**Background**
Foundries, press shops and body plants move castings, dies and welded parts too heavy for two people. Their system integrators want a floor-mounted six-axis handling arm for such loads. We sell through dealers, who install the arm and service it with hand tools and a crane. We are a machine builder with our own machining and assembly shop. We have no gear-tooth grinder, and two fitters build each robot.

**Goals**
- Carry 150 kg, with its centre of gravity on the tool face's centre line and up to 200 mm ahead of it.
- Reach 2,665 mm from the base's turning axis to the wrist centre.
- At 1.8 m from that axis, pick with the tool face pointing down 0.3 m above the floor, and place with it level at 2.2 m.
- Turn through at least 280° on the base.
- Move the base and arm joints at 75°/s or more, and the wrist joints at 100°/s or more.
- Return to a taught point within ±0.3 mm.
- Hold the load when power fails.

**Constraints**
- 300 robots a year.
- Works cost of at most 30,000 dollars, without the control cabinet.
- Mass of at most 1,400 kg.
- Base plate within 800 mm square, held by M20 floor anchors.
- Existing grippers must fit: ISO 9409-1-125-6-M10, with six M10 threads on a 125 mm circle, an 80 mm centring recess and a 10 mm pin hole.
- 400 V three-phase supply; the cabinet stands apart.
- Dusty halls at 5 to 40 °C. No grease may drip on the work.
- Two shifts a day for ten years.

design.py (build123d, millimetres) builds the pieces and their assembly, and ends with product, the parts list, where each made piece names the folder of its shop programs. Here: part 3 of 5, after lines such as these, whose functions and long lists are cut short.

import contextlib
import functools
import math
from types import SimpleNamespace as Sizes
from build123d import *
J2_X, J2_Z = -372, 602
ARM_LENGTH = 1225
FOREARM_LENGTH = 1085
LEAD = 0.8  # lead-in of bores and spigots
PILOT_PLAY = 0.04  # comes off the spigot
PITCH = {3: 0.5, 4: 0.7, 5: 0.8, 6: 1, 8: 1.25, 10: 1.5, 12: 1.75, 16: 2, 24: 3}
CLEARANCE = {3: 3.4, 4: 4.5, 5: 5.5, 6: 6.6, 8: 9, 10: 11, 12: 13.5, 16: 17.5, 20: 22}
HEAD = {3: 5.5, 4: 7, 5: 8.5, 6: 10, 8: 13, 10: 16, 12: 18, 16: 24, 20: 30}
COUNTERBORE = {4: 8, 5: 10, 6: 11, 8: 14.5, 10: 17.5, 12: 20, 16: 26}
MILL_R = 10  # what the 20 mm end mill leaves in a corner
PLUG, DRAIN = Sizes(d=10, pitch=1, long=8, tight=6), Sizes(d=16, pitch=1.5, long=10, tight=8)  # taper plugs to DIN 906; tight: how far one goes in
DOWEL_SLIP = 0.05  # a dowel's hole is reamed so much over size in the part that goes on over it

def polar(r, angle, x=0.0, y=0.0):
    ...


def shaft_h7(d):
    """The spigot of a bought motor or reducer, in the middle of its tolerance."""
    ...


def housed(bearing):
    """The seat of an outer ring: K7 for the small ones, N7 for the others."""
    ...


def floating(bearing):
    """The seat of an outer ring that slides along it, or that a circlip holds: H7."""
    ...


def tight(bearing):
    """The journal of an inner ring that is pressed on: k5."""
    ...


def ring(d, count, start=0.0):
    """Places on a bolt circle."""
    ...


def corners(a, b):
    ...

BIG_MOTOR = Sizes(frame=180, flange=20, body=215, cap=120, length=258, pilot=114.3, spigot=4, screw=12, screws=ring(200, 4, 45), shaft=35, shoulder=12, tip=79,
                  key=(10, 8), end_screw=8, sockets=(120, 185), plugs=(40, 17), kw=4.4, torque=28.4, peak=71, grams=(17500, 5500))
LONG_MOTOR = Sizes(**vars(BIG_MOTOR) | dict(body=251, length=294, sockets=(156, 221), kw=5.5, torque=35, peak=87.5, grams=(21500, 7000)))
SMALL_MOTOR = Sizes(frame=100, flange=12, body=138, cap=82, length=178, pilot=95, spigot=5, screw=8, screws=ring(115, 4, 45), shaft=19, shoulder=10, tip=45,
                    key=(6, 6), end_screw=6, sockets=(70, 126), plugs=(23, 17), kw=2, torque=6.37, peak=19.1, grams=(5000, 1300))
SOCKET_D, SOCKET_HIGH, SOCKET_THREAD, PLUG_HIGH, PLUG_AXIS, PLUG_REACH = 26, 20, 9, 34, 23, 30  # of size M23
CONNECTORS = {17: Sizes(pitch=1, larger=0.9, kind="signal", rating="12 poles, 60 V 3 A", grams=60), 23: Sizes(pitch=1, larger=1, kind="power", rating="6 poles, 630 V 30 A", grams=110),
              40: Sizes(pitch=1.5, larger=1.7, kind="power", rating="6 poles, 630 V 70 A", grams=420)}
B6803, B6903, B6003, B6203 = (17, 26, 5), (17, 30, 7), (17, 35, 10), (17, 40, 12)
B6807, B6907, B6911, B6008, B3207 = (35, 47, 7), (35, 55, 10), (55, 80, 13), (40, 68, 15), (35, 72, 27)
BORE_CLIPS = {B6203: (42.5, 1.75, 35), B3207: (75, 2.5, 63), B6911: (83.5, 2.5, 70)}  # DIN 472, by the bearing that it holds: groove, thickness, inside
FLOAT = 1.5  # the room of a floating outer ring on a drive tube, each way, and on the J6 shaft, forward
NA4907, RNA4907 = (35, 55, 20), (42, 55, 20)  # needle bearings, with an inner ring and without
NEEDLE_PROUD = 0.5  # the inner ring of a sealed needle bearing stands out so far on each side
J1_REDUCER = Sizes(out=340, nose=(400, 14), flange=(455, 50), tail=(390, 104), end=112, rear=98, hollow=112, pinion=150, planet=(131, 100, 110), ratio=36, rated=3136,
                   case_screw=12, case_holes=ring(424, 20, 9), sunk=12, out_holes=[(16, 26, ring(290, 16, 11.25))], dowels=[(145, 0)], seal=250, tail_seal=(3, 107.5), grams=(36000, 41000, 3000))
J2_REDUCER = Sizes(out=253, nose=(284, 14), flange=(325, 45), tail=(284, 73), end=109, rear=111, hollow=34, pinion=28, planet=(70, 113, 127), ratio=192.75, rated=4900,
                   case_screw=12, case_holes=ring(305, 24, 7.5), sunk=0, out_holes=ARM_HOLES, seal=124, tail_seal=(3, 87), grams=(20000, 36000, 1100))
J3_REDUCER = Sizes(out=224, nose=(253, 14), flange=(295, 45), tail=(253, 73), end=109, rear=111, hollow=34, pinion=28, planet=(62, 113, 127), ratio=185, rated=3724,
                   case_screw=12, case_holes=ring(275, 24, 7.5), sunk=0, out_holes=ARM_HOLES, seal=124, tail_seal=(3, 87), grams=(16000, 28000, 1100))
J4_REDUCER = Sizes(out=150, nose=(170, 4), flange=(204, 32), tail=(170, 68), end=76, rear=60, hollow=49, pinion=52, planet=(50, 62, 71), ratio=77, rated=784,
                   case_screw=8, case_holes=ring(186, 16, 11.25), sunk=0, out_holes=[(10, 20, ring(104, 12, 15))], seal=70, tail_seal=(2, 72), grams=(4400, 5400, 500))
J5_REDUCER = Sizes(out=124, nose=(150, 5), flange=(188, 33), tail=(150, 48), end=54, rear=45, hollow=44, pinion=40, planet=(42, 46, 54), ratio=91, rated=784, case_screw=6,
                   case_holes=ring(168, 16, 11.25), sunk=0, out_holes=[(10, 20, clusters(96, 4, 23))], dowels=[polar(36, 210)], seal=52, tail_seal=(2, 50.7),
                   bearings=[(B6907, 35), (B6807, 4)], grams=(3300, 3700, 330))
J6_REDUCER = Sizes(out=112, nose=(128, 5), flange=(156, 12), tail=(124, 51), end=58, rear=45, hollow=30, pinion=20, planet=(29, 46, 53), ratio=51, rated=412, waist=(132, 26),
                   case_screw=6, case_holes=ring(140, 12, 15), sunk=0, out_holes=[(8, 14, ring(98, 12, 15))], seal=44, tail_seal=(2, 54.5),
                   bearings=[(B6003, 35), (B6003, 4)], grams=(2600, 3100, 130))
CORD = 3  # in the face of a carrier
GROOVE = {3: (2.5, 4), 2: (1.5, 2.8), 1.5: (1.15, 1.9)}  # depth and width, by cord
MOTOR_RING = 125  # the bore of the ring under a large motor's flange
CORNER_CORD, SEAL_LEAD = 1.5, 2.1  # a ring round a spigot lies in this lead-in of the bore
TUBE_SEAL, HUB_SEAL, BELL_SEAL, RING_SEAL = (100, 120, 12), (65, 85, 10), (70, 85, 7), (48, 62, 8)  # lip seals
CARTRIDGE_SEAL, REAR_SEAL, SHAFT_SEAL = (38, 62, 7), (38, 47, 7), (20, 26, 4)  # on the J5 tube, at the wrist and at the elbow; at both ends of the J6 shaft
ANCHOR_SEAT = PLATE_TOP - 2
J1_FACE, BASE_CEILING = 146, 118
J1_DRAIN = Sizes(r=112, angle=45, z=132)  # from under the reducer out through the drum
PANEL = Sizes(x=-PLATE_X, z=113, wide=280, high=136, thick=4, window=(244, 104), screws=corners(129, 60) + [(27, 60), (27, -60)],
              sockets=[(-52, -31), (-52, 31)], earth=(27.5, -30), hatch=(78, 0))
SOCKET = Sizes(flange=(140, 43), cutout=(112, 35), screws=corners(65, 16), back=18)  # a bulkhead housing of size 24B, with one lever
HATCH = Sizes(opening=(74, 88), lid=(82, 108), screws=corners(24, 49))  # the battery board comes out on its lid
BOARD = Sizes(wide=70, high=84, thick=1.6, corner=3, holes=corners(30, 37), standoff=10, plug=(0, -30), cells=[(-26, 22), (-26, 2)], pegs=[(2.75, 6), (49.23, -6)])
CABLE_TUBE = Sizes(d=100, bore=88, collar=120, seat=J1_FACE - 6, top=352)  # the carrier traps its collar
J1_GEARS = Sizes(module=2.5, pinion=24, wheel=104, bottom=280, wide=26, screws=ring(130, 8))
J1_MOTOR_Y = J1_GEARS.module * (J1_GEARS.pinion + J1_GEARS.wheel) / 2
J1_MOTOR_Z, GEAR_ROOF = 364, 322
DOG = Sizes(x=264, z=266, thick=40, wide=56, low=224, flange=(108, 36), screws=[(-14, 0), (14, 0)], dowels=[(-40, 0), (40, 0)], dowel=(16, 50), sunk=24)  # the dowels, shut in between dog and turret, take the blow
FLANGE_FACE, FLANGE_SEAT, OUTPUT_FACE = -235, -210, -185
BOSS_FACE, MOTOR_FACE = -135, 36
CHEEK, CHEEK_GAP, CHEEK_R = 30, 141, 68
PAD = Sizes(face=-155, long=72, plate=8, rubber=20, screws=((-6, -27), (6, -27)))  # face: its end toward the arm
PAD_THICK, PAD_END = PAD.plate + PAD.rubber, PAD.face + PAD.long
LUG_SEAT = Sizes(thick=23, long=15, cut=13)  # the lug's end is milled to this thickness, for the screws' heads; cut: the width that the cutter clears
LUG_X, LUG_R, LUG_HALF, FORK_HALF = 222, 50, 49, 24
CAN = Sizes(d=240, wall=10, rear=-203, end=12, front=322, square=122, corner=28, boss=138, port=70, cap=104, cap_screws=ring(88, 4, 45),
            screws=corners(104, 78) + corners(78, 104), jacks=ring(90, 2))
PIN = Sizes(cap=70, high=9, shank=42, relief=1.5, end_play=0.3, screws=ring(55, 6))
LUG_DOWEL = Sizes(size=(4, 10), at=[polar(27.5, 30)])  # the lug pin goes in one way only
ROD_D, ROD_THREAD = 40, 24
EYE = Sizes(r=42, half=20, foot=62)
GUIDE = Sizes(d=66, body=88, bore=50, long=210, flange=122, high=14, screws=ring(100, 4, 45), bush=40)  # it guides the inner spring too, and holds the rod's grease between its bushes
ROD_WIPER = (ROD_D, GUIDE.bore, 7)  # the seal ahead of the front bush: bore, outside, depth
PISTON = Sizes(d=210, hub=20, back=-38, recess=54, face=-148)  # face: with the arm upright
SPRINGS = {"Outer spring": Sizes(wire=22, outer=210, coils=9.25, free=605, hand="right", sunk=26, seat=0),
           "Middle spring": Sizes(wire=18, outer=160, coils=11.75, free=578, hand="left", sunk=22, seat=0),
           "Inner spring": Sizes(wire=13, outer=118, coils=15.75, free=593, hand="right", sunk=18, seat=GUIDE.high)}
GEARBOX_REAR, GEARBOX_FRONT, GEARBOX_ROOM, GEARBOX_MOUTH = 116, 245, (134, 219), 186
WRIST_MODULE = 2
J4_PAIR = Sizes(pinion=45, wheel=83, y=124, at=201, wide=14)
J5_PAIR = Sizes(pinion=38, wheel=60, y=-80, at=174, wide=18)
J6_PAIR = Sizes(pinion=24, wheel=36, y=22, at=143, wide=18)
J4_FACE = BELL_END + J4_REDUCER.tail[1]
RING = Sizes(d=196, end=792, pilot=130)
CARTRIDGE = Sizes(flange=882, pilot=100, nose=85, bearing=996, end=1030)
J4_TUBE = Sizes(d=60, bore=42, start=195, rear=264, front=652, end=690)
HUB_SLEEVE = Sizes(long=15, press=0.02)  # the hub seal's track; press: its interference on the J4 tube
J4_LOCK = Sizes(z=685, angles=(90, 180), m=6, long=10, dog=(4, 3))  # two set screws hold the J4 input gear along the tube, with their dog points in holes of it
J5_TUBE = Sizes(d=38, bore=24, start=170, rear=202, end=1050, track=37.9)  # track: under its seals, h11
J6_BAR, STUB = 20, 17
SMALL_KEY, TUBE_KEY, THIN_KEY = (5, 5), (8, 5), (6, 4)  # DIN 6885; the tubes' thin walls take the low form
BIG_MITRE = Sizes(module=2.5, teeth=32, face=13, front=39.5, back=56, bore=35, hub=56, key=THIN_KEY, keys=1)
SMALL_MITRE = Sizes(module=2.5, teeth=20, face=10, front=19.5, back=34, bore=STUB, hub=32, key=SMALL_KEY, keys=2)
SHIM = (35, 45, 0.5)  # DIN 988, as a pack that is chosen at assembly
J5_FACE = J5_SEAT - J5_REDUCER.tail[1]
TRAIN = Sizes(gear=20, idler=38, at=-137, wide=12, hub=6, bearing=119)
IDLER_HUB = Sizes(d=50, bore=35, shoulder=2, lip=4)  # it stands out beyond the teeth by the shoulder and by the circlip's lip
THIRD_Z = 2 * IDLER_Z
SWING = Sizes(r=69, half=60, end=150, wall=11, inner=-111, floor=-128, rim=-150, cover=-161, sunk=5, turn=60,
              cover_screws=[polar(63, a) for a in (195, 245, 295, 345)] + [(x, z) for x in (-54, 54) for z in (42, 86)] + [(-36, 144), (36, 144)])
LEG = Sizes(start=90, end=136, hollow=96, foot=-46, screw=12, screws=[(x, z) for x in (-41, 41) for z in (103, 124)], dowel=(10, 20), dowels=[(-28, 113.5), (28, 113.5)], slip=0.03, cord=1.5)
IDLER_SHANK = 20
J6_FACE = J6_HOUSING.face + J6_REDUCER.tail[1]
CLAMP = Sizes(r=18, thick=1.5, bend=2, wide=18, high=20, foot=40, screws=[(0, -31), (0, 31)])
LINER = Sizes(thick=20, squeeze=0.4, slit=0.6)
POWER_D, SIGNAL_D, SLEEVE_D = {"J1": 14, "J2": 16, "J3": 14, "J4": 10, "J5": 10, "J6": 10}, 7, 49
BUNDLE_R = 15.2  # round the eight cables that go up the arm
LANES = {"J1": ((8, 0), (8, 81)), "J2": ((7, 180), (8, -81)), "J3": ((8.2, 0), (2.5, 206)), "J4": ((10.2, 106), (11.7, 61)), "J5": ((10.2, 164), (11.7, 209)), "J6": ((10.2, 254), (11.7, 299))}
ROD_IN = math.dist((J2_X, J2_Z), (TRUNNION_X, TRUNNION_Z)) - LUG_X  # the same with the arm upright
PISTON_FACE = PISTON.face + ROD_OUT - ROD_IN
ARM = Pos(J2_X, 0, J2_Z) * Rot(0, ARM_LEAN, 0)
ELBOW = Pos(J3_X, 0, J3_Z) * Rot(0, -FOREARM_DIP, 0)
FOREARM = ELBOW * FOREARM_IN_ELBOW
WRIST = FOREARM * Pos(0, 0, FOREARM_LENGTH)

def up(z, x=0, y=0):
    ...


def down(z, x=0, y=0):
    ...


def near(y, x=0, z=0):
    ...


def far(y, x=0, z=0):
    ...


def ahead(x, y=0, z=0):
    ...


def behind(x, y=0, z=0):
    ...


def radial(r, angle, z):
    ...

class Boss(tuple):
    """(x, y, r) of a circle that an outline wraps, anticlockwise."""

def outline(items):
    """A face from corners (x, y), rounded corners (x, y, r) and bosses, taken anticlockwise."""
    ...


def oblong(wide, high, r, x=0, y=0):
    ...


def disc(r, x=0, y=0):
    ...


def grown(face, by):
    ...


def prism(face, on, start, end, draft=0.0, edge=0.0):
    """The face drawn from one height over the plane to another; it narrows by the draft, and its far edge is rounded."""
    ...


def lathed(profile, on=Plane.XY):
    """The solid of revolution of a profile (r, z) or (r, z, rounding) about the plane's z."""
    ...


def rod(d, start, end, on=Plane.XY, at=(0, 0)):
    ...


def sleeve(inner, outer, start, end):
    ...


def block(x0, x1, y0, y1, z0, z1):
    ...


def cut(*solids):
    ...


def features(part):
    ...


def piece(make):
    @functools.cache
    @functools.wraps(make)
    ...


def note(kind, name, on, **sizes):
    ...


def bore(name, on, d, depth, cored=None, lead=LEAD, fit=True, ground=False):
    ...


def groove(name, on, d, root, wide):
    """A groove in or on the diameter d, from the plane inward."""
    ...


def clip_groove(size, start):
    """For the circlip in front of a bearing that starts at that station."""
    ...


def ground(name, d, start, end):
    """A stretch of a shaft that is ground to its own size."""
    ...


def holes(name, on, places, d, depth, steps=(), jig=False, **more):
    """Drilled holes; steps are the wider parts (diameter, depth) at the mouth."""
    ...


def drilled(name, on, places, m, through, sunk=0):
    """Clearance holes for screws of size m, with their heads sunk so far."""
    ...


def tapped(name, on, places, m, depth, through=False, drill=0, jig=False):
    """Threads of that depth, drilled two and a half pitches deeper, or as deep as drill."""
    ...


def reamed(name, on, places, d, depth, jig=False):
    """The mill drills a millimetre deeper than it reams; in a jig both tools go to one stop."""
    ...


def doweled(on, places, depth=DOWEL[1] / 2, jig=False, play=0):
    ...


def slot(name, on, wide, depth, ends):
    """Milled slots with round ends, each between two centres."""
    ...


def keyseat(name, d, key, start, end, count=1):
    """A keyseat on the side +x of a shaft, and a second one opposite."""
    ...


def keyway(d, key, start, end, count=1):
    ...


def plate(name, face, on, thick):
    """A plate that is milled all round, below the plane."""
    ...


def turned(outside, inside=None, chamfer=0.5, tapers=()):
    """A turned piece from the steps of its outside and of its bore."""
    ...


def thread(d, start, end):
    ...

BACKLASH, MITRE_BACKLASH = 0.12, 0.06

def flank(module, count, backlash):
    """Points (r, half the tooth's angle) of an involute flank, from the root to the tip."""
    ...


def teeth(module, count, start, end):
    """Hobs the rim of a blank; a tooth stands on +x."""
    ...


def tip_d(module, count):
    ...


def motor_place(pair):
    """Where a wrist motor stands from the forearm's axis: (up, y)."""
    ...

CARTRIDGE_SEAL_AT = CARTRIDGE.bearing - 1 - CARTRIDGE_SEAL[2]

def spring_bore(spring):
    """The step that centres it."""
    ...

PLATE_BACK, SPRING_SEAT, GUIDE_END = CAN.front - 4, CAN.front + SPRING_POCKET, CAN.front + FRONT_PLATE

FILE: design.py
@piece
def make_guide_tube():
    start = GUIDE_END - GUIDE.long
    with BuildPart() as guide:
        turned([(GUIDE.body, start), (GUIDE.flange, SPRING_SEAT - GUIDE.high), (GUIDE.d - PILOT_PLAY, SPRING_SEAT), (GUIDE_END,)], [(GUIDE.bore, start), (GUIDE_END,)], LEAD)
        tapped("guide screws", up(SPRING_SEAT), GUIDE.screws, 6, GUIDE.high, through=True)
    return guide.part


@piece
def make_guide_bush():
    with BuildPart() as bush:
        turned([(GUIDE.bore + 0.08, -GUIDE.bush), (GUIDE.bore + 10, 0), (4,)], [(ROD_D + 0.18, -GUIDE.bush), (4,)])  # the rod is ground bar, so the play is in the bush; 0.1 is left once it is pressed
    return bush.part


@piece
def make_front_bush():
    """It has no collar, and is pressed in so deep that the wiper seal finds room ahead of it."""
    with BuildPart() as bush:
        turned([(GUIDE.bore + 0.08, -GUIDE.bush), (-ROD_WIPER[2],)], [(ROD_D + 0.18, -GUIDE.bush), (-ROD_WIPER[2],)])
    return bush.part


ROD_LENGTH = ROD_IN - EYE.foot - PISTON.face


@piece
def make_balancer_rod():
    """From the piston's face to the foot of the eye, with a thread at each end."""
    rear, front, relief = -PISTON.hub - 31, ROD_LENGTH + 30, ROD_THREAD - 4.5
    with BuildPart() as rod_:
        turned([(ROD_THREAD, rear), (ROD_D, 0), (ROD_THREAD, ROD_LENGTH), (front,)], chamfer=2)
        groove("thread relief", down(ROD_LENGTH), ROD_THREAD, relief, 6)
        groove("thread relief", down(-PISTON.hub - 1), ROD_THREAD, relief, 6)
        thread(ROD_THREAD, rear, -PISTON.hub - 1)
        thread(ROD_THREAD, front, ROD_LENGTH + 6)
    return rod_.part


@piece
def make_piston():
    with BuildPart() as piston:
        turned([(PISTON.d, PISTON.back), *((spring_bore(spring), -spring.sunk) for spring in SPRINGS.values()), (8,)],
               [(PISTON.recess, PISTON.back), (ROD_THREAD + 0.5, -PISTON.hub), (ROD_D + 2, 0), (8,)], 1)
        holes("holes for a pin spanner", up(8), ring(68, 2), 8, 8.5 - PISTON.back)
    return piston.part


EYE_LOCK = near(-EYE.half, 0, 17 - EYE.foot)


@piece
def make_rod_eye():
    with BuildPart() as eye:
        plate("outline", outline([Boss((0, 0, EYE.r)), (-EYE.r + 4, -EYE.foot, 3), (EYE.r - 4, -EYE.foot, 3)]), near(-EYE.half), 2 * EYE.half)
        bore("seat of the bearings", near(-EYE.half), housed(RNA4907), 2 * EYE.half + 0.5, cored=0)
        tapped("set screw", EYE_LOCK, [(0, 0)], 6, EYE.half - ROD_THREAD / 2, through=True)
        tapped("rod's thread", down(-EYE.foot), [(0, 0)], ROD_THREAD, EYE.foot - 21, through=True)
    return eye.part


def pin_cap(drill=0):
    drilled("cap screws", up(PIN.high), PIN.screws, 5, PIN.high, sunk=5)
    tapped("thread for a puller", up(PIN.high), [(0, 0)], 8, 16, drill=drill)


@piece
def make_trunnion_pin():
    """Its end stands just off the floor of the can's boss, and keeps the can from sliding sideways."""
    bearing = -(CHEEK + CHEEK_GAP - CAN.boss)
    with BuildPart() as pin:
        turned([(NA4907[0] - 0.01, bearing - NA4907[2] - PIN.relief + PIN.end_play), (PIN.shank - 0.03, bearing + NEEDLE_PROUD), (PIN.cap, 0), (PIN.high,)], chamfer=1)
        pin_cap()
    return pin.part

@piece
def make_lug_pin():
    """The needles of the eye's two bearings run on it. Grease goes in by the puller's thread, and comes out under each on the side toward the balancer, which the rod's pull leaves unloaded."""
    d, _, wide = RNA4907
    with BuildPart() as pin:
        turned([(d - SLIP, -2 * LUG_HALF), (PIN.cap, 0), (PIN.high,)], chamfer=1)
        pin_cap(PIN.high + LUG_HALF + wide / 2 + 2)
        reamed("dowel hole", up(PIN.high), LUG_DOWEL.at, LUG_DOWEL.size[0], PIN.high + 0.5)
        holes("grease ways", behind(d / 2, 0, -LUG_HALF), [(0, -wide / 2), (0, wide / 2)], 3, d / 2 - 2)
    return pin.part


def fitted_length(name):
    return SPRING_SEAT - SPRINGS[name].seat - PISTON_FACE + SPRINGS[name].sunk


@piece
def make_spring(name):
    spring = SPRINGS[name]
    with BuildPart() as coil:
        Cylinder(spring.outer / 2, fitted_length(name), align=(Align.CENTER, Align.CENTER, Align.MIN))
        Hole(spring.outer / 2 - spring.wire)
    return coil.part


CAP_THICK, CAP_VENTS = 3, ring(44, 4)


@piece
def make_balancer_cap():
    with BuildPart() as cap:
        with BuildSketch():
            Circle(CAN.cap / 2)
            with Locations(*CAN.cap_screws):
                Circle(CLEARANCE[5] / 2, mode=Mode.SUBTRACT)
            with Locations(*CAP_VENTS):
                Circle(3, mode=Mode.SUBTRACT)
        extrude(amount=CAP_THICK)
    return cap.part


# ================================================================ gears and shafts
@piece
def make_centre_gear():
    g = J1_GEARS
    with BuildPart() as gear:
        turned([(tip_d(g.module, g.wheel), -4), (g.wide - 4,)], [(J1_REDUCER.pinion + PILOT_PLAY, -4), (J1_REDUCER.hollow, 0), (156, 10), (g.wide - 4,)])
        drilled("gear screws", up(10), g.screws, 8, 10)
        teeth(g.module, g.wheel, -4, g.wide - 4)
    return gear.part


J1_WASHER, PINION_WASHER, END_WASHER = (8.4, 45, 8), (6.6, 28, 4), (6.6, 22, 3)  # hardened; of the J1 motor, of the wrist motors, and of the J6 train


def pinion(motor, module, count, hub, start, end, sunk):
    """A pinion whose hub stands on the shoulder of its motor's shaft; z runs from the motor's flange."""
    bores = [(motor.shaft, motor.shoulder)] + [(PINION_WASHER[1] + 1, end - sunk)] * bool(sunk) + [(end,)]
    turned([(hub, motor.shoulder), (tip_d(module, count), start), (end,)], bores)
    keyway(motor.shaft, motor.key, motor.shoulder, end - sunk)
    teeth(module, count, start, end)


J1_PINION_END = J1_MOTOR_Z - J1_GEARS.bottom + 6


@piece
def make_j1_pinion():
    with BuildPart() as gear:
        pinion(BIG_MOTOR, J1_GEARS.module, J1_GEARS.pinion, 52, J1_PINION_END - J1_GEARS.wide - 4, J1_PINION_END, 0)
    return gear.part


def pinion_end(pair):
    """Where a wrist pinion ends, and how deep its end washer lies in it: a millimetre off the shaft's tip."""
    end = pair.at + pair.wide + 1 - GEARBOX_REAR
    return end, end - SMALL_MOTOR.tip - 1


@piece
def make_wrist_pinion(axis):
    pair = {4: J4_PAIR, 5: J5_PAIR, 6: J6_PAIR}[axis]
    end, sunk = pinion_end(pair)
    with BuildPart() as gear:
        pinion(SMALL_MOTOR, WRIST_MODULE, pair.pinion, 42 if sunk else 34, end - pair.wide - 2, end, sunk)
    return gear.part


def spur(count, wide, d, key, hub=(), keys=1):
    turned([(tip_d(WRIST_MODULE, count), 0), *([(hub[0], wide), (hub[1],)] if hub else [(wide,)])], [(d, 0), (hub[1] if hub else wide,)])
    keyway(d, key, 0, hub[1] if hub else wide, keys)
    teeth(WRIST_MODULE, count, 0, wide)


HUB_SLEEVE_AT = J4_TUBE.rear - B6911[2] - HUB_SLEEVE.long


@piece
def make_j4_wheel():
    with BuildPart() as gear:
        spur(J4_PAIR.wheel, J4_PAIR.wide, B6911[0], TUBE_KEY, (HUB_SEAL[0], HUB_SLEEVE_AT - J4_PAIR.at))
    return gear.part


@piece
def make_hub_sleeve():
    """Pressed on the J4 tube between wheel and bearing, where it shuts the wheel's keyway; the hub seal runs on it."""
    s = HUB_SLEEVE
    with BuildPart() as sleeve_:
        turned([(HUB_SEAL[0], 0), (s.long,)], [(tight(B6911) - s.press, 0), (s.long,)], chamfer=1, tapers=[0])
    return sleeve_.part


@piece
def make_j5_wheel():
    with BuildPart() as gear:
        spur(J5_PAIR.wheel, J5_PAIR.wide, B6807[0], THIN_KEY)
    return gear.part


@piece
def make_j6_wheel():
    with BuildPart() as gear:
        spur(J6_PAIR.wheel, J6_PAIR.wide, STUB, SMALL_KEY, (SMALL_MITRE.hub, J6_SEATS[0] - SLEEVE - J6_PAIR.at), 2)
    return gear.part


@piece
def make_wrist_gear():
    with BuildPart() as gear:
        spur(TRAIN.gear, TRAIN.wide, STUB, SMALL_KEY, (SMALL_MITRE.hub, TRAIN.wide + TRAIN.hub), 2)
    return gear.part


@piece
def make_idler_gear():
    with BuildPart() as gear:
        hub, end = IDLER_HUB, TRAIN.wide + IDLER_HUB.lip
        turned([(hub.d, -hub.shoulder), (tip_d(WRIST_MODULE, TRAIN.idler), 0), (hub.d, TRAIN.wide), (end,)], [(hub.bore, -hub.shoulder), (housed(B6203), 0), (end,)])
        clip_groove(B6203, 0)
        teeth(WRIST_MODULE, TRAIN.idler, 0, TRAIN.wide)
    return gear.part


IDLER_COLLAR = SWING.floor + 1 - TRAIN.at


@piece
def make_idler_pin():
    with BuildPart() as pin:
        turned([(IDLER_SHANK + 0.045, SWING.floor + 1.5 - J5_FACE), (IDLER_SHANK + 4, 0), (B6203[0], IDLER_COLLAR), (IDLER_COLLAR + B6203[2] - 0.2,)])
        tapped("end screw", up(IDLER_COLLAR + B6203[2] - 0.2), [(0, 0)], 6, 12)
    return pin.part


SLIP = 0.01  # a keyed hub's play, off the shaft
CLIP_35, CLIP_55 = (33, 1.5, 42), (52, 2, 64)  # DIN 471: groove, thickness, outside
J4_KEY, J5_KEY, STUB_KEY = 20, 16, 14  # lengths. Those of J5 and of the stubs have square ends, and a stub has two: under 70 MPa on their flanks at peak torque
REAR_SEAL_AT = J5_TUBE.rear + FLOAT + REAR_SEAL[2]  # its back
J4_KEYS = [REAR_SEAL_AT + 3.5, J4_TUBE.end - J4_KEY - 2]
J5_KEYS, J5_INPUT_KEY = [J5_PAIR.at + 1, FOREARM_LENGTH - BIG_MITRE.back + 0.2], BIG_MITRE.back - J5_KEY - 0.2
WHEEL_SPACER = J4_TUBE.start - J5_PAIR.at - J5_PAIR.wide
# The ring behind each mitre gear is faced at assembly to set its mesh. On the J5 shafts shims fill what is left up to the circlip.
# On the J6 shafts the end screw clamps hub, ring and inner bearing ring against the shoulder; the mitre's thrust goes into the bearing beside it,
# whose outer ring stands on a closed shoulder, and the far bearing floats.
MITRE_SPACER = FOREARM_LENGTH - BIG_MITRE.back - CARTRIDGE.bearing - B3207[2]
SLEEVE, HUB_SPACER = (-LEG.foot - size[2] - SMALL_MITRE.back for size in (B6803, B6903))
SETTING_RING = 3
J6_SEATS = (J5_TUBE.start - FLOAT + SLEEVE, FOREARM_LENGTH - SMALL_MITRE.back - SLEEVE - B6803[2])  # where the J6 shaft's bearings start; a seal on a sleeve lies outside each
STUB_SHORT, END_PLAY = 0.5, 0.4  # of a stub in its hub; of a floating bearing in the swinging body


@piece
def make_j4_tube():
    """Both inner rings are pressed on. The rear bearing holds it along its axis, and the front one floats in the bell."""
    t, (d, _, wide) = J4_TUBE, B6911
    with BuildPart() as tube:
        turned([(tight(B6911), t.start - 0.5), (t.d, t.rear), (tight(B6911), t.front), (t.end,)], [(floating(B6807), t.start - 0.5), (t.bore, REAR_SEAL_AT), (t.end,)])
        ground("seat of the wheel", d - SLIP, t.start - 0.5, HUB_SLEEVE_AT)
        ground("journal", tight(B6911), HUB_SLEEVE_AT, t.rear)
        ground("journal", tight(B6911), t.front, t.front + wide)
        ground("seat of the input gear", d - SLIP, t.front + wide, t.end)
        groove("circlip groove", up(J4_PAIR.at), d, CLIP_55[0], CLIP_55[1] + 0.15)
        for z in J4_KEYS:
            keyseat("keyseat", d, TUBE_KEY, z, z + J4_KEY)
        for angle in J4_LOCK.angles:
            holes("hole of a dog point", radial(d / 2, angle, J4_LOCK.z), [(0, 0)], J4_LOCK.dog[0] + 0.1, J4_LOCK.dog[1] + 0.3, jig=True)
    return tube.part


@piece
def make_j5_tube():
    """Both inner rings are pressed on. The cartridge's bearing holds it along its axis, and the rear one floats in the J4 tube. A fitting sleeve leads its shoulders into the seals."""
    t, half, d, front = J5_TUBE, THIN_KEY[0] / 2, B6807[0], CARTRIDGE.bearing
    with BuildPart() as tube:
        turned([(tight(B6807), t.start), (t.d, t.rear), (tight(B3207), front), (t.end,)],
               [(floating(B6803), t.start), (t.bore, J6_SEATS[0] + B6803[2] + FLOAT), (housed(B6803), J6_SEATS[1]), (t.end,)], 0.3)
        ground("seat of the wheel", d - SLIP, t.start, t.rear - B6807[2])
        ground("journal", tight(B6807), t.rear - B6807[2], t.rear)
        ground("seal track", t.track, t.rear, REAR_SEAL_AT + 2)
        ground("seal track", t.track, CARTRIDGE_SEAL_AT - 2, front)
        ground("journal", tight(B3207), front, front + B3207[2])
        ground("seat of the mitre gear", d - SLIP, front + B3207[2], t.end)
        groove("circlip groove", up(J5_PAIR.at), d, CLIP_35[0], CLIP_35[1] + 0.1)
        groove("circlip groove", down(FOREARM_LENGTH - BIG_MITRE.front + SHIM[2]), d, CLIP_35[0], CLIP_35[1] + 0.1)
        for z in J5_KEYS:
            keyseat("keyseat", d, THIN_KEY, z - half, z + J5_KEY + half)
    return tube.part


def stub_key_starts(stations):
    return stations[0], stations[-1] - STUB_KEY


def stub_keyseats(start):
    half = SMALL_KEY[0] / 2
    keyseat("keyseats", STUB, SMALL_KEY, start - half, start + STUB_KEY + half, 2)


def stub_shaft(stations):
    """A shaft with a stub at each end, for a bearing, a ring and a hub on two keys; stations are its ends and shoulders."""
    turned([*zip((STUB - SLIP, J6_BAR, STUB - SLIP), stations), (stations[-1],)], chamfer=0.3)
    for z in stub_key_starts(stations):
        stub_keyseats(z)
    tapped("end screw", down(stations[0]), [(0, 0)], 6, 12)
    tapped("end screw", up(stations[-1]), [(0, 0)], 6, 12)


J6_SHAFT = (J6_PAIR.at + STUB_SHORT, J6_SEATS[0] + B6803[2], J6_SEATS[1], FOREARM_LENGTH - SMALL_MITRE.front - STUB_SHORT)
CROSS_SHAFT = (SMALL_MITRE.front + STUB_SHORT, -LEG.foot, TRAIN.bearing, -TRAIN.at + TRAIN.wide - STUB_SHORT)


@piece
def make_j6_shaft():
    with BuildPart() as shaft:
        stub_shaft(J6_SHAFT)
    return shaft.part


@piece
def make_cross_shaft():
    with BuildPart() as shaft:
        stub_shaft(CROSS_SHAFT)
    return shaft.part


@piece
def make_spacer(shaft, length):
    with BuildPart() as spacer:
        turned([(shaft + 4, 0), (length,)], [(shaft + 0.1, 0), (length,)], 0.2)
    return spacer.part


@piece
def make_shaft_sleeve():
    """Between a thin bearing and its hub; on the J6 shaft a lip seal runs on it."""
    with BuildPart() as sleeve_:
        turned([(SHAFT_SEAL[0], 0), (SLEEVE,)], [(STUB + 0.02, 0), (SLEEVE,)], 0.3)
    return sleeve_.part


@piece
def make_cable_tube():
    t = CABLE_TUBE
    with BuildPart() as tube:
        turned([(t.d + 0.09, BASE_CEILING + 1), (t.collar, t.seat), (t.d, J1_FACE - 0.2), (t.top,)], [(t.bore, BASE_CEILING + 1), (t.top,)], 1.5, [t.top])
    return tube.part


# ================================================================ stop, plates, clamps and board
@piece
def make_stop_dog():
    (a, b), half, low = (size / 2 for size in DOG.flange), DOG.wide / 2, DOG.low - DOG.z
    side = [(half, low, 3), (half, -b, MILL_R + 1), (a, -b, 4), (a, b, 8)]
    with BuildPart() as dog:
        plate("outline", outline(side + [(-x, y, r) for x, y, r in side[::-1]]), behind(DOG.thick), DOG.thick)
        drilled("dog screws", behind(DOG.thick), DOG.screws, 12, DOG.thick, sunk=13)
        reamed("dowel holes", ahead(0), DOG.dowels, DOG.dowel[0] + DOWEL_SLIP, DOG.dowel[1] - DOG.sunk + 0.5)
    return dog.part


def panel_taps():
    return [(x + a, y + b) for a, b in PANEL.sockets for x, y in SOCKET.screws] + [(x + PANEL.hatch[0], y + PANEL.hatch[1]) for x, y in HATCH.screws]


def panel_blank():
    with BuildSketch() as blank:
        RectangleRounded(PANEL.wide, PANEL.high, 6)
        with Locations(*PANEL.screws, PANEL.earth):
            Circle(CLEARANCE[6] / 2, mode=Mode.SUBTRACT)
        with Locations(*PANEL.sockets):
            RectangleRounded(*SOCKET.cutout, 2, mode=Mode.SUBTRACT)
        with Locations(PANEL.hatch):
            RectangleRounded(*HATCH.opening, 4, mode=Mode.SUBTRACT)
    return blank.face()


@piece
def make_connector_plate():
    with BuildPart() as panel:
        extrude(panel_blank(), amount=PANEL.thick)
        tapped("socket and lid screws", up(PANEL.thick), panel_taps(), 4, PANEL.thick, through=True)
    return panel.part


def lid_blank():
    with BuildSketch() as blank:
        RectangleRounded(*HATCH.lid, 5)
        with Locations(*HATCH.screws):
            Circle(CLEARANCE[4] / 2, mode=Mode.SUBTRACT)
    return blank.face()


@piece
def make_battery_lid():
    with BuildPart() as lid:
        extrude(lid_blank(), amount=PANEL.thick)
        tapped("board posts", up(PANEL.thick), BOARD.holes, 3, PANEL.thick, through=True)
    return lid.part


@piece
def make_cable_clamp():
    """A saddle over the harness, which runs along x."""
    c = CLAMP
    r, t, b = c.r, c.thick, c.bend
    with BuildPart() as clamp:
        with BuildSketch(Plane.YZ):
            with BuildLine():
                Line((c.foot, 0), (r + t + b, 0))
                RadiusArc((r + t + b, 0), (r, t + b), t + b)
                Line((r, t + b), (r, c.high))
                RadiusArc((r, c.high), (0, c.high + r), -r)
                Line((0, c.high + r), (0, c.high + r + t))
                RadiusArc((0, c.high + r + t), (r + t, c.high), r + t)
                Line((r + t, c.high), (r + t, t + b))
                RadiusArc((r + t, t + b), (r + t + b, t), -b)
                Polyline((r + t + b, t), (c.foot, t), (c.foot, 0))
            make_face()
            mirror(about=Plane.YZ)
        extrude(amount=c.wide / 2, both=True)
        with Locations(*c.screws):
            Hole(CLEARANCE[6] / 2)
    return clamp.part


@piece
def make_liner(axes=()):
    """Fills a saddle, which squeezes it onto the eight cables of the arm, or onto the four of those axes; it is slit to go over them."""
    c, less = CLAMP, LINER.squeeze
    lanes = sorted((angle % 360, r, d) for axis in axes for (r, angle), d in zip(LANES[axis], (POWER_D[axis], SIGNAL_D)))
    with BuildPart() as liner:
        with BuildSketch():
            add(outline([(-c.r - less / 2, 0), (c.r + less / 2, 0), Boss((0, c.high + less / 2, c.r + less / 2))]))
            add(outline([Boss((*polar(r, angle, 0, c.high), d / 2 - less)) for angle, r, d in lanes]) if axes else disc(BUNDLE_R - less, 0, c.high), mode=Mode.SUBTRACT)
            Rectangle(LINER.slit, 2 * c.high, mode=Mode.SUBTRACT)
        extrude(amount=LINER.thick)
    return liner.part


@piece
def make_battery_board():
    with BuildPart() as board:
        with BuildSketch():
            RectangleRounded(BOARD.wide, BOARD.high, BOARD.corner)
            with Locations(*BOARD.holes):
                Circle(1.6, mode=Mode.SUBTRACT)
            with Locations(*BOARD.cells), Locations(*BOARD.pegs):
                Circle(1.3, mode=Mode.SUBTRACT)
        extrude(amount=BOARD.thick)
    return board.part


# ================================================================ bought parts
# A reducer's input gear is sold with it, hardened
MOTORS = {"big": BIG_MOTOR, "long": LONG_MOTOR, "small": SMALL_MOTOR}
REDUCERS = {"J1": J1_REDUCER, "J2": J2_REDUCER, "J3": J3_REDUCER, "J4": J4_REDUCER, "J5": J5_REDUCER, "J6": J6_REDUCER}


def hexagon(across, start, end):
    return prism(outline(ring(across / math.cos(math.radians(30)), 6)), Plane.XY, start, end)


def male(d, start, end, on=Plane.XY, pitch=None):
    note("screw", "thread", on, d=d, pitch=pitch or PITCH[d], start=start, end=end, male=True)


def female(d, start, end, on=Plane.XY, pitch=None):
    note("screw", "thread", on, d=d, pitch=pitch or PITCH[d], start=start, end=end, male=False)


def shaft_key(d, key, start, end, square=False):
    """A parallel key, as it lies in its seat on the side +x."""
    half = key[0] / 2
    plan = outline([(half, start), (half, end), (-half, end), (-half, start)] if square else [Boss((0, start + half, half)), Boss((0, end - half, half))])
    return prism(plan, behind(d / 2), -key[1] * 0.6, key[1] * 0.4)


def motor_rooms(m):
    """Steps (diameter, z) of the rotor behind the flange: journal, magnets, brake disc, encoder disc."""
    s = m.shaft
    return [(s + 10, 0), (m.frame * 0.52, -m.flange - 10), (s, -m.body * 0.7), (m.frame * 0.6, -m.body * 0.84), (s, -m.body * 0.88), (m.cap * 0.55, -m.body - 16), (0, -m.body - 19)]


def stepped(steps, play=0.0):
    pairs = zip(steps, steps[1:])
    return [rod(d + 2 * play, z + play, end - play) for (d, z), (_, end) in pairs]


def socket_plane(m, k):
    return behind(m.frame / 2 + SOCKET_HIGH, 0, -m.sockets[k])


@piece
def make_motor(size):
    m = MOTORS[size]
    h, nick = m.frame / 2, m.screws[0][0] - HEAD[m.screw] / 2 - 2
    with BuildPart() as motor:
        add(prism(outline([p for x, y in corners(1, 1) for p in [(x * h, y * h * 0.9), (x * h * 0.9, y * h)][::x * y]]), Plane.XY, 0, -m.flange))
        add(rod(shaft_h7(m.pilot), 0, m.spigot))
        fluted = [p for x, y in corners(1, 1) for p in [(x * h, y * (nick - 5)), (x * (h - 4), y * nick), (x * nick, y * nick, 3), (x * nick, y * (h - 4)), (x * (nick - 5), y * h)][::x * y]]
        add(prism(outline(fluted), Plane.XY, -m.flange, -m.body * 0.73))
        add(prism(grown(outline(fluted), -1.2), Plane.XY, -m.body * 0.73, -m.body * 0.745))
        add(prism(outline(fluted), Plane.XY, -m.body * 0.745, -m.body))
        c = m.cap / 2
        add(prism(outline([p for x, y in corners(1, 1) for p in [(x * c, y * c * 0.62), (x * c * 0.62, y * c)][::x * y]]), Plane.XY, -m.body, -m.length, 1, 3))
        for k, thread_d in enumerate(m.plugs):
            on, kind = socket_plane(m, k), CONNECTORS[thread_d]
            d, long = SOCKET_D * kind.larger, SOCKET_THREAD * kind.larger
            add([prism(oblong(d + 2, d - 2, 3), on, -SOCKET_HIGH - 1, -SOCKET_HIGH + 4), rod(d - 2, -SOCKET_HIGH, 0, on), rod(thread_d, 0, long, on)])
            male(thread_d, 0, long, on, kind.pitch)
        cut(rod(m.shaft + 10.2, -m.flange - 10, m.spigot + 1), *stepped(motor_rooms(m)[1:], 0.4))
        cut(*[rod(CLEARANCE[m.screw], 1, -m.flange - 1, at=at) for at in m.screws])
    return motor.part


@piece
def make_rotor(size):
    m = MOTORS[size]
    with BuildPart() as rotor:
        add([rod(m.shaft - SLIP, m.shoulder, m.tip), rod(m.shaft + 10, 0, m.shoulder), *stepped(motor_rooms(m))])
        add(shaft_key(m.shaft, m.key, m.shoulder + 4, m.tip - 3))
        tapped("end thread", up(m.tip), [(0, 0)], m.end_screw, 2.6 * m.end_screw)
    return rotor.part


@piece
def make_plug(thread_d):
    """An angled plug; its lead leaves toward +y."""
    k = CONNECTORS[thread_d].larger
    r, long, high = SOCKET_D * k / 2, SOCKET_THREAD * k, PLUG_HIGH * k
    gland = [(0, 0), (9, 0), (9, 16), (10.5, 16), (10.5, 25), (7.5, PLUG_REACH), (0, PLUG_REACH)]
    with BuildPart() as plug:
        add(lathed([(thread_d / 2, 0), (r + 1, 0), (r + 1, long + 2), (r - 2, long + 4), (r - 2, high, 9), (0, high), (0, long), (thread_d / 2, long)]))
        add(lathed([(a * k, b * k) for a, b in gland], far(0, 0, PLUG_AXIS * k)))
        female(thread_d, 0, long, pitch=CONNECTORS[thread_d].pitch)
    return plug.part


def pin_ring(r):
    """Radius and stations of the ring of pins, between the two main bearings."""
    return r.out / 2 - 7, -r.rear * 0.45, -r.rear * 0.75


@piece
def make_reducer_case(name):
    r = REDUCERS[name]
    inner, (pins, a, b) = r.out / 2 + 0.1, pin_ring(r)
    waist = getattr(r, "waist", (r.flange[0], r.tail[1]))
    back = [(r.flange[0] / 2, -waist[1])] + [(waist[0] / 2, -waist[1]), (waist[0] / 2, -r.tail[1])] * (waist[1] < r.tail[1])
    tail, relief = shaft_h7(r.tail[0]) / 2, r.tail[0] / 2 - 5
    with BuildPart() as case:
        add(lathed([(inner, -r.nose[1]), (r.nose[0] / 2, -r.nose[1]), (r.nose[0] / 2, -r.flange[1]), (r.flange[0] / 2 - 1, -r.flange[1]), (r.flange[0] / 2, -r.flange[1] - 1), *back,
                    (tail, -r.tail[1]), (tail, 1 - r.end), (tail - 1, -r.end), (max(relief, inner), -r.end), *[(relief, -r.rear), (inner, -r.rear)] * (r.rear < r.end),
                    (inner, b + 0.1), (pins + 0.1, b + 0.1), (pins + 0.1, a - 0.1), (inner, a - 0.1)]))
        cut(*[rod(CLEARANCE[r.case_screw], 1 - r.flange[1], -r.tail[1], at=at) for at in r.case_holes])
        if r.sunk:
            cut(*[rod(COUNTERBORE[r.case_screw], -r.flange[1], -r.flange[1] - r.sunk, at=at) for at in r.case_holes])
        deep, wide = GROOVE[r.tail_seal[0]]
        cut(sleeve(r.tail[0] - 2 * deep, r.tail[0] + 1, -r.tail_seal[1] - wide / 2, -r.tail_seal[1] + wide / 2))
    return case.part


J1_INPUT_BEARING = (190, 66, 86)  # it carries the input gear in the carrier: diameter and stations


@piece
def make_reducer_carrier(name):
    """The output, with its three cranks and their spur gears."""
    r = REDUCERS[name]
    out, (pins, a, b), (centres, start, end) = r.out / 2, pin_ring(r), r.planet
    mouth, spigot_ = max(r.pinion + 0.2, r.hollow) / 2, shaft_h7(r.out) / 2
    with BuildPart() as carrier:
        add(lathed([(r.hollow / 2, 0), (out - 1, 0), (spigot_, -1), (spigot_, -r.nose[1] + 1), (out, -r.nose[1]), (out, a), (pins, a), (pins, b), (out, b), (out, -r.rear), (mouth, -r.rear),
                    *[(mouth, -r.rear * 0.6), (r.hollow / 2, -r.rear * 0.6)] * (mouth > r.hollow / 2)]))
        for at in ring(2 * centres, 3, 30):
            planet = centres - r.pinion / 2 - 0.5
            add([rod(planet * 0.6, -r.rear, -end - 3 * (r.rear > r.end), at=at), rod(2 * planet, -start, -end, at=at)])
        if r is J1_REDUCER:
            cut(sleeve(r.hollow, J1_INPUT_BEARING[0] + 0.1, -J1_INPUT_BEARING[2] - 0.05, -J1_INPUT_BEARING[1] + 0.05))
            cut(rod(10, 1, -r.rear - 1, at=polar(J1_DRAIN.r, -J1_DRAIN.angle)))
        for (_, outside, wide), station in getattr(r, "bearings", ()):  # each seat opens to the nearer face
            cut(rod(outside, -station - wide, -station if station > wide else 0))
        if hasattr(r, "dowels"):
            doweled(up(0), r.dowels)
        cut(sleeve(r.seal - 0.6, r.seal + 2 * CORD + 1.4, -0.8 * CORD, 1))
        for m, depth, places in r.out_holes:
            tapped("output threads", up(0), places, m, depth)
    return carrier.part


J1_SLEEVE_TOP = J1_GEARS.bottom + 4


@piece
def make_j1_input():
    r = J1_REDUCER
    with BuildPart() as gear:
        add(sleeve(r.hollow, r.pinion, J1_FACE + r.rear * 0.6 + 0.1, J1_SLEEVE_TOP))
        add(sleeve(r.hollow, J1_INPUT_BEARING[0], *(J1_FACE + z for z in J1_INPUT_BEARING[1:])))
        tapped("gear threads", up(J1_SLEEVE_TOP), J1_GEARS.screws, 8, 18)
    return gear.part


INPUT_END = MOTOR_FACE - OUTPUT_FACE - J2_REDUCER.end


@piece
def make_arm_input():
    m = BIG_MOTOR
    with BuildPart() as gear:
        turned([(52, m.shoulder), (J2_REDUCER.pinion, m.tip + 10), (INPUT_END,)], [(m.shaft, m.shoulder), (CLEARANCE[8], m.tip + 1), (COUNTERBORE[8], INPUT_END - 8), (INPUT_END,)])
        keyway(m.shaft, m.key, m.shoulder, m.tip + 1)
    return gear.part


@piece
def make_j4_input():
    """It runs right through the reducer, with a lip seal on it at each end."""
    r, start, end = J4_REDUCER, J4_TUBE.front + B6911[2], RING.end - 1
    with BuildPart() as gear:
        turned([(BELL_SEAL[0], start), (r.pinion, J4_TUBE.end + 7), (RING_SEAL[0], J4_FACE - r.rear * 0.6 - 3), (end,)], [(B6911[0], start), (J4_TUBE.bore, J4_TUBE.end + 0.5), (end,)], tapers=[start, end])
        keyway(B6911[0], TUBE_KEY, start, J4_TUBE.end + 0.5)
        for angle in J4_LOCK.angles:
            tapped("set screws", radial(BELL_SEAL[0] / 2, angle, J4_LOCK.z), [(0, 0)], J4_LOCK.m, (BELL_SEAL[0] - B6911[0]) / 2, through=True)
    return gear.part


def journal(r, face):
    (size, _), (_, station) = r.bearings
    return [(size[0], face - r.rear), (r.pinion, face - station), (face - station + 2,)]


@piece
def make_j5_input():
    g, start, steps = BIG_MITRE, FOREARM_LENGTH - J5_TUBE.end, journal(J5_REDUCER, -J5_FACE)
    with BuildPart() as gear:
        turned([(g.bore - SLIP, start), (J5_REDUCER.pinion, g.back + SHIM[2]), *steps], [(housed(B6803), start), (J6_BAR + 3.5, -LEG.foot), steps[-1]], 0.3)
        groove("circlip groove", up(g.front - SHIM[2]), g.bore, CLIP_35[0], CLIP_35[1] + 0.1)
        slot("keyseat", behind(J5_REDUCER.pinion / 2), THIN_KEY[0], (J5_REDUCER.pinion - g.bore) / 2 + THIN_KEY[1] * 0.6, [((0, J5_INPUT_KEY), (0, J5_INPUT_KEY + J5_KEY))])
    return gear.part


@piece
def make_j6_input():
    g, start = SMALL_MITRE, SMALL_MITRE.front + STUB_SHORT
    with BuildPart() as gear:
        turned([(STUB - SLIP, start), (J6_REDUCER.pinion, g.back + SETTING_RING), *journal(J6_REDUCER, J6_FACE - THIRD_Z)], chamfer=0.3)
        stub_keyseats(start)
        tapped("end thread", down(start), [(0, 0)], 6, 12)
    return gear.part


@piece
def make_mitre_gear(size):
    """The apex of its cones is the origin; a tooth and the keyway stand on +x."""
    g, c = {"big": BIG_MITRE, "small": SMALL_MITRE}[size], math.sqrt(0.5)
    cone = g.module * g.teeth / 2 / c
    toe = 1 - g.face / cone
    heel = lambda r: (r * c, (2 * cone - r) * c)  # a radius of the back cone as (r, z)
    tip, root = heel(cone + g.module), heel(cone - 1.25 * g.module)
    side = flank(g.module, g.teeth / c, MITRE_BACKLASH)
    side = [(cone - 1.25 * g.module, side[0][1]), *side, (cone + 1.3 * g.module, side[2][1] * 0.6)]
    gap = [(r, h / c) for r, h in side] + [(r, 360 / g.teeth - h / c) for r, h in side[::-1]]
    low, high = ([(*polar(heel(r)[0] * z / heel(r)[1], a), z) for r, a in gap] for z in (tip[1] * toe - 2, g.back + 1))
    space = Solid(Shell([Face(Wire.make_polygon(p)) for p in (low, high, *([low[k - 1], low[k], high[k], high[k - 1]] for k in range(len(gap))))]))
    inner, outer = heel(cone - 1.6 * g.module), heel(cone - 1.8 * g.module)
    with BuildPart() as gear:
        add(lathed([(g.bore / 2, g.front), (min(inner[0] * toe - 0.6 * (g.front - inner[1] * toe), inner[0] * toe), g.front), (tip[0] * toe, tip[1] * toe), tip, outer, (g.hub / 2, outer[1] + 1), (g.hub / 2, g.back), (g.bore / 2, g.back)]))
        cut(*[space.rotate(Axis.Z, 360 * k / g.teeth) for k in range(g.teeth)])
        keyway(g.bore, g.key, g.front - 1, g.back, g.keys)
    return gear.part


def raceway(size, play=0.0):
    """The track of the balls, by which one ring holds the other along the axis."""
    d, outside, wide = size
    return sleeve(d + 0.24 * (outside - d) + 2 * play, outside - 1, 0.3 * wide + play, 0.7 * wide - play)


@piece
def make_inner_ring(size):
    d, outside, wide = size
    proud = NEEDLE_PROUD * (size == NA4907)
    with BuildPart() as race:
        add(sleeve(d, d + 0.32 * (outside - d), -proud, wide + proud))
        if size != NA4907:
            cut(raceway(size))
    return race.part


@piece
def make_outer_ring(size):
    """With the balls and seals."""
    d, outside, wide = size
    with BuildPart() as race:
        add([sleeve(d + 0.68 * (outside - d), outside, 0, wide), sleeve(d + 0.32 * (outside - d) + 0.06, outside - 1, 0.3, wide - 0.3)])
        if size != NA4907:
            add(raceway(size, 0.03))
    return race.part


@piece
def make_needle_ring():
    """With the needles and seals."""
    d, outside, wide = RNA4907
    with BuildPart() as race:
        add([sleeve(d + 7, outside, 0, wide), sleeve(d + 0.03, outside - 1, 0.3, wide - 0.3)])
    return race.part


@piece
def make_lip_seal(size):
    r, out, wide = size[0] / 2, size[1] / 2, size[2]
    k = min(1, (out - r) / 7)  # a slim seal has thinner walls
    with BuildPart() as seal:
        add(lathed([(out, 0), (out, wide), (out - 2 * k, wide), (out - 2 * k, 2 * k), (r + 3 * k, 2 * k), (r + 3 * k, wide - 2 * k), (r + 1.5 * k, wide - 2 * k), (r - 0.2, wide - 4 * k), (r + k, 0)]))
    return seal.part

@piece
def make_o_ring(d, cord):
    with BuildPart() as seal:
        Torus((d + cord) / 2, cord / 2)
    return seal.part


@piece
def make_rod_wiper():
    """The inner lip holds the grease; the outer one, which stands out, keeps off the dust."""
    r, out, wide = ROD_WIPER[0] / 2, ROD_WIPER[1] / 2, ROD_WIPER[2]
    with BuildPart() as seal:
        add(lathed([(r + 1.5, 0), (out, 0), (out, wide), (r + 3, wide), (r + 0.6, wide + 3), (r - 0.2, wide + 3), (r + 1, wide - 1.5), (r + 1, 2.5), (r - 0.2, 1)]))
    return seal.part


@piece
def make_circlip(size):
    root, thick, edge = size
    gap = 2 if root < edge else root / 8
    with BuildPart() as clip:
        add(sleeve(*sorted((root, edge)), 0, thick))
        cut(block(-root - edge, 0, -gap, gap, -1, thick + 1))
    return clip.part


@piece
def make_key(key, length, square):
    with BuildPart() as bar:
        add(shaft_key(0, key, 0, length, square))
    return bar.part


@piece
def make_washer(d, outside, thick):
    with BuildPart() as washer:
        add(sleeve(d, outside, 0, thick))
    return washer.part


@piece
def make_cap_screw(m, length):
    r, tip = HEAD[m] / 2, min(0.6, 0.12 * m)
    with BuildPart() as screw:
        add(lathed([(0, -length), (m / 2 - tip, -length), (m / 2, tip - length), (m / 2, 0), (r, 0), (r, 0.9 * m), (r - 0.09 * m, m), (0, m)]))
        cut(hexagon({3: 2.5, 4: 3, 5: 4, 6: 5, 8: 6, 10: 8, 12: 10, 16: 14, 20: 17}[m], 0.45 * m, m + 1))
        male(m, 0, -length)
    return screw.part


@piece
def make_button_screw(length):
    with BuildPart() as screw:
        add(lathed([(0, -length), (2.4, -length), (3, 0.6 - length), (3, 0), (5.25, 0), (5.25, 0.5), (4.75, 1.3), (3.7, 2.5), (2.4, 3.3), (0, 3.3)]))
        cut(hexagon(4, 1.3, 4))
    return screw.part


@piece
def make_set_screw(m, length):
    with BuildPart() as screw:
        add(lathed([(0, -length), (m / 2 - 0.6, -length), (m / 2, 0.6 - length), (m / 2, 0), (0, 0)]))
        cut(hexagon(m / 2, -0.39 * length, 1))
    return screw.part


@piece
def make_dog_screw():
    (d, dog_), m, thread_ = J4_LOCK.dog, J4_LOCK.m, J4_LOCK.long - J4_LOCK.dog[1]
    with BuildPart() as screw:
        add(lathed([(0, -dog_), (d / 2, -dog_), (d / 2, 0), (m / 2 - 0.5, 0), (m / 2, 0.5), (m / 2, thread_), (0, thread_)]))
        cut(hexagon(m / 2, thread_ - 3.5, thread_ + 1))
        male(m, thread_, 0)
    return screw.part


@piece
def make_taper_plug(d):
    p = {PLUG.d: PLUG, DRAIN.d: DRAIN}[d]
    proud = p.long - p.tight
    with BuildPart() as plug:
        add(lathed([(0, -p.tight), (d / 2 - 0.6, -p.tight), (d / 2, 0.6 - p.tight), (d / 2, 0), (d / 2 + proud / 32, proud), (0, proud)]))
        cut(hexagon(d / 2, proud - p.long / 2, proud + 1))
        male(d, 0, -p.tight, pitch=p.pitch)
    return plug.part


@piece
def make_dowel(size):
    d, long = size
    with BuildPart() as pin:
        turned([(d, 0), (long,)], chamfer=d / 10)
    return pin.part


@piece
def make_nut(m, across, high, insert=0):
    with BuildPart() as nut:
        add(hexagon(across, 0, high))
        add(lathed([(m / 2, 0), (across / 2, 0), (across * 0.6, across * 0.08), (across * 0.6, high - across * 0.08), (across / 2, high), (m / 2, high)]), mode=Mode.INTERSECT)
        if insert:
            add(lathed([(m / 2, high), (across * 0.47, high), (across * 0.47, high + insert * 0.6), (across * 0.4, high + insert), (m / 2, high + insert)]))
    return nut.part


@piece
def make_anchor_bolt():
    with BuildPart() as bolt:
        add([rod(20, -ANCHOR_SEAT, 0), rod(36, 0, 3), hexagon(30, 3, 15.5) & lathed([(0, 3), (18, 3), (18, 13), (14.5, 15.5), (0, 15.5)])])
    return bolt.part


@piece
def make_eye_bolt():
    with BuildPart() as bolt:
        add([rod(8, -13, 0), lathed([(0, 0), (10, 0), (10, 3), (7, 7), (0, 7)]), Solid.make_torus(14, 4, near(0, 0, 18))])
        male(8, 0, -13)
    return bolt.part


@piece
def make_buffer(size, screws, m, floor):
    with BuildPart() as buffer:
        add(prism(oblong(*size[:2], 4), Plane.XY, 0, size[2], 0, 2))
        drilled("screws", up(size[2]), screws, m, size[2], sunk=size[2] - floor)
    return buffer.part


@piece
def make_pad(wide):
    with BuildPart() as pad:
        add(prism(oblong(wide, PAD.long, 4), Plane.XY, PAD.plate, PAD_THICK, 0, 2))
    return pad.part


@piece
def make_pad_plate(wide):
    with BuildPart() as plate_:
        add(prism(oblong(wide, PAD.long, 4), Plane.XY, 0, PAD.plate))
        tapped("threads", down(0), [(x, -y) for x, y in PAD.screws], 6, PAD.plate, through=True)
    return plate_.part


@piece
def make_socket():
    wide, high = SOCKET.cutout
    with BuildPart() as socket:
        add([prism(oblong(*SOCKET.flange, 4), Plane.XY, 0, 4), prism(oblong(wide + 2, high + 4, 4), Plane.XY, 4, 13), prism(oblong(wide - 1, high - 1, 2), Plane.XY, 0, -SOCKET.back)])
        add(prism(oblong(wide + 7, 36, 3, 0, 15) - oblong(wide + 1, 38, 2, 0, 9), Plane.XY, 7, 12))  # the lever
        cut(prism(oblong(wide - 5, high - 3, 2), Plane.XY, 14, 5), *[rod(CLEARANCE[4], -1, 5, at=at) for at in SOCKET.screws])
        add([rod(2.5, 5, 11, at=(x, y)) for x in range(-42, 43, 12) for y in (-9, 0, 9)])  # its contacts
    return socket.part


@piece
def make_edge_bushing():
    t = CABLE_TUBE
    with BuildPart() as bushing:
        add(lathed([(t.bore / 2 - 2.5, -10), (t.bore / 2 + 0.02, -10), (t.bore / 2 + 0.02, 0), (t.d / 2 - 2, 0), (t.d / 2 - 2, 4, 0.4), (t.bore / 2 - 2.5, 4, 3.5)]))
    return bushing.part


@piece
def make_board_post():
    with BuildPart() as post:
        add([hexagon(5.5, 0, BOARD.standoff), rod(3, -PANEL.thick, 0)])
        male(3, 0, -PANEL.thick)
        tapped("thread", up(BOARD.standoff), [(0, 0)], 3, 6)
    return post.part


def threads(part):
    """The threads of a piece, as the shop lists them."""
    found = []
    for f in features(part):
        line = lambda d, pitch, is_male, a, b: {"male": is_male, "d": d, "pitch": pitch, "from": tuple(f.on.from_local_coords(a)), "to": tuple(f.on.from_local_coords(b))}
        if f.kind == "holes" and f.tap:
            found += [line(f.tap[0], f.fine or PITCH[f.tap[0]], False, (*at, 0), (*at, -f.tap[1])) for at in f.places]
        elif f.kind in ("screw", "thread"):
            found.append(line(f.d, getattr(f, "pitch", PITCH.get(f.d)), getattr(f, "male", True), (0, 0, f.start), (0, 0, f.end)))
    return found


# ================================================================ where things go
BLUE, BLACK = "#3c9cf0 paint", "#1c1c1e paint"
IRON, C45, GEAR_STEEL, SHAFT_STEEL = "ductile iron", "steel C45", "case-hardening steel 16MnCr5", "alloy steel 42CrMo4"
PIECES, BODIES, COPIES = {}, {"base": []}, {}


def put(name, body, part, places, entry):
    """Copies of a piece on one body."""
    places = places if isinstance(places, list) else [places]
    names = [f"{name}-{len(COPIES.get(name, [])) + k + 1}" for k in range(len(places))]
    COPIES.setdefault(name, []).extend(names)
    BODIES.setdefault(body, []).extend(names)
    PIECES[name] = entry
    return [Part(part.wrapped.Moved(place.wrapped)) for place in places]


def made(name, body, part, places, material, finish, **more):
    listed = {"threads": threads(part)} if threads(part) else {}
    return put(name, body, part, places, {"folder": name.lower().replace(" ", "_"), "material": material, "finish": finish, **listed, **more})


def bought(name, body, part, places, sold_as, finish="steel", **more):
    listed = {"threads": threads(part)} if threads(part) else {}
    return put(name, body, part, places, {"bought": sold_as, "finish": finish, **listed, **more})


def standard(name, body, part, places, sold_as, **more):
    return put(name, body, part, places, {"bought": sold_as, **more})


def spots(on, places=((0, 0),), frame=Location()):
    return [frame * on.location * Pos(*at) for at in places]


def screws(name, body, m, length, places, finish="blackened steel"):
    """Class 12.9. All screws are set with thread locker, and those that open into grease, like the plugs, with sealant."""
    return standard(name, body, make_cap_screw(m, length), places, f"ISO4762 M{m}x{length}", finish=finish)


def bearing(name, body, size, places, inner):
    kind = {B6803: "ball bearing 6803-2RS", B6903: "BEARING 6903", B6203: "BEARING 6203", B6807: "ball bearing 6807-2RS", B6911: "ball bearing 6911-2RS", B6008: "ball bearing 6008-2RS",
            B3207: "double-row angular contact ball bearing 3207-2RS", NA4907: "needle roller bearing NA4907-2RS"}[size]
    return standard(name, body, (make_inner_ring if inner else make_outer_ring)(size), places, kind, finish="steel")


def reducer_name(name):
    r = REDUCERS[name]
    return f"cycloidal reducer {r.rated} Nm, {r.ratio}:1, {r.flange[0]} mm, with two angular contact main bearings, output seal and input {'shaft on two ball bearings' if hasattr(r, 'bearings') else 'gear'}"


def motor_name(size):
    m = MOTORS[size]
    return f"AC servo motor 400 V {m.kw} kW, {m.torque} Nm, {m.frame} frame, with shaft seal, 24 V brake, safety-rated multi-turn absolute encoder and thermal sensor"


def case(name, body, size, place):
    return bought(name, body, make_reducer_case(size), place, reducer_name(size), "blackened steel", grams=REDUCERS[size].grams[0])


def carrier(name, body, size, place):
    return bought(name, body, make_reducer_carrier(size), place, reducer_name(size), grams=REDUCERS[size].grams[1])


def input_gear(name, body, size, part, place):
    return bought(name, body, part, place, reducer_name(size), grams=REDUCERS[size].grams[2])


def input_bearings(name, body, size, frame, which, inner):
    found = REDUCERS[size].bearings[which]
    return bought(name, body, (make_inner_ring if inner else make_outer_ring)(found[0][0]), [z_at(frame, -station - bearing_[2]) for bearing_, station in found], reducer_name(size))


def motor(name, body, size, place):
    return bought(name, body, make_motor(size), place, motor_name(size), "#2c2c30 paint", grams=MOTORS[size].grams[0])


def rotor(name, body, size, place):
    return bought(name, body, make_rotor(size), place, motor_name(size), grams=MOTORS[size].grams[1])


def plug_places(size, place, turn):
    return [place * socket_plane(MOTORS[size], k).location * Rot(0, 0, turn[k]) for k in range(2)]


def plugs(name, body, thread_d, places):
    kind = CONNECTORS[thread_d]
    return bought(name, body, make_plug(thread_d), places, f"keyed angled {kind.kind} plug M{thread_d}, {kind.rating}, with cable gland", "nickel", grams=kind.grams)


def o_ring(name, body, d, cord, places):
    return standard(name, body, make_o_ring(d, cord), places, f"ORING {d:g}x{cord:g}")


def carrier_ring(name, body, r, place):
    return o_ring(name, body, r.seal, CORD, z_at(place, -0.4 * CORD))


def case_ring(name, body, r, place):
    cord, station = r.tail_seal
    return o_ring(name, body, r.tail[0] - 2 * GROOVE[cord][0], cord, z_at(place, -station))


def motor_ring(name, body, place):
    return o_ring(name, body, MOTOR_RING, CORD, z_at(place, GROOVE[CORD][0] / 2))


def corner_ring(name, body, d, frames):
    """Round the root of a spigot that stands along the frame's z."""
    return o_ring(name, body, round(d), CORNER_CORD, round_on(frames, [(0, 0)], CORNER_CORD / 2))


def lip_seal(name, body, size, place):
    return bought(name, body, make_lip_seal(size), place, "radial shaft seal {}x{}x{}".format(*size), "black rubber", material="rubber NBR")


def key(name, body, size, length, places, square=False):
    return bought(name, body, make_key(size, length, square), places, f"parallel key DIN 6885 {'B' if square else 'A'} {size[0]}x{size[1]}x{length}")


def dowels(name, body, size, places):
    return standard(name, body, make_dowel(size), places, "ISO2338 {}x{}".format(*size))


def hard_dowels(name, body, size, places):
    return bought(name, body, make_dowel(size), places, "hardened dowel pin ISO 8734 {}x{}".format(*size))


def shims(name, body, places):
    return bought(name, body, make_washer(SHIM[0] + 0.1, *SHIM[1:]), places, "shim rings DIN 988 {}x{}, {} together".format(*SHIM))


def clip(name, body, size, places):
    return bought(name, body, make_circlip(size), places, f"circlip DIN 471 {size[0] + (2 if size is CLIP_35 else 3)}", "blackened steel", material="spring steel", flexible=True)


def bore_clip(name, body, size, place):
    """In front of the bearing that stands at that place."""
    return bought(name, body, make_circlip(BORE_CLIPS[size]), z_at(place, size[2]), f"circlip DIN 472 {size[1]}", "blackened steel", material="spring steel", flexible=True)


def end_washer(name, body, places, size=END_WASHER):
    return bought(name, body, make_washer(*size), places, "hardened shaft end washer {}x{}x{}".format(*size), "blackened steel")


def end_screw(name, body, places):
    return standard(name, body, make_button_screw(12), [z_at(p, END_WASHER[2]) for p in places], "ISO7380 M6x12")


def grease_plugs(name, body, places, plug=PLUG):
    return bought(name, body, make_taper_plug(plug.d), places, f"taper plug DIN 906 M{plug.d}x{plug.pitch:g}", "blackened steel")


def buffers(name, body, size, holes_, places, m, floor):
    return bought(name, body, make_buffer(size, holes_, m, floor), places, f"polyurethane buffer block {size[0]}x{size[1]}x{size[2]} with steel sleeves", "black plastic", material="TPU")


def pad_name(stop):
    return f"polyurethane buffer 95 Shore A, {stop.wide}x{PAD.long}x{PAD.rubber}, bonded on a tapped steel plate"


def pads(name, body, stop, places):
    return bought(name, body, make_pad(stop.wide), places, pad_name(stop), "black plastic", material="TPU")


def pad_plates(name, body, stop, places):
    return bought(name, body, make_pad_plate(stop.wide), places, pad_name(stop), "blackened steel")


def pad_screws(name, body, places):
    return screws(name, body, 6, 30, [at * BACKWARD for at in round_on(places, PAD.screws, -LUG_SEAT.thick)])


def meshing(pair):
    """How far a wrist pinion is turned, so that a gap of it faces a tooth of its wheel."""
    toward = math.degrees(math.atan2(*motor_place(pair)[::-1]))
    return toward + 180 - (0.5 - toward * pair.wheel / 360) * 360 / pair.pinion


HERE = Location()
J1_AT = down(J1_FACE).location
J2_AT, J2_OUT = near(OUTPUT_FACE, J2_X, J2_Z).location, ARM * near(OUTPUT_FACE).location
J3_AT, J3_OUT = ELBOW * near(OUTPUT_FACE).location, ARM * near(OUTPUT_FACE, 0, ARM_LENGTH).location
J4_AT, J5_AT, J6_AT = FOREARM * Pos(0, 0, J4_FACE), WRIST * near(J5_FACE).location, WRIST * Pos(0, 0, J6_FACE)
J1_MOTOR = down(J1_MOTOR_Z, 0, J1_MOTOR_Y).location * Rot(0, 0, -90)
J1_ROTOR = J1_MOTOR * Rot(0, 0, 180 / J1_GEARS.pinion)
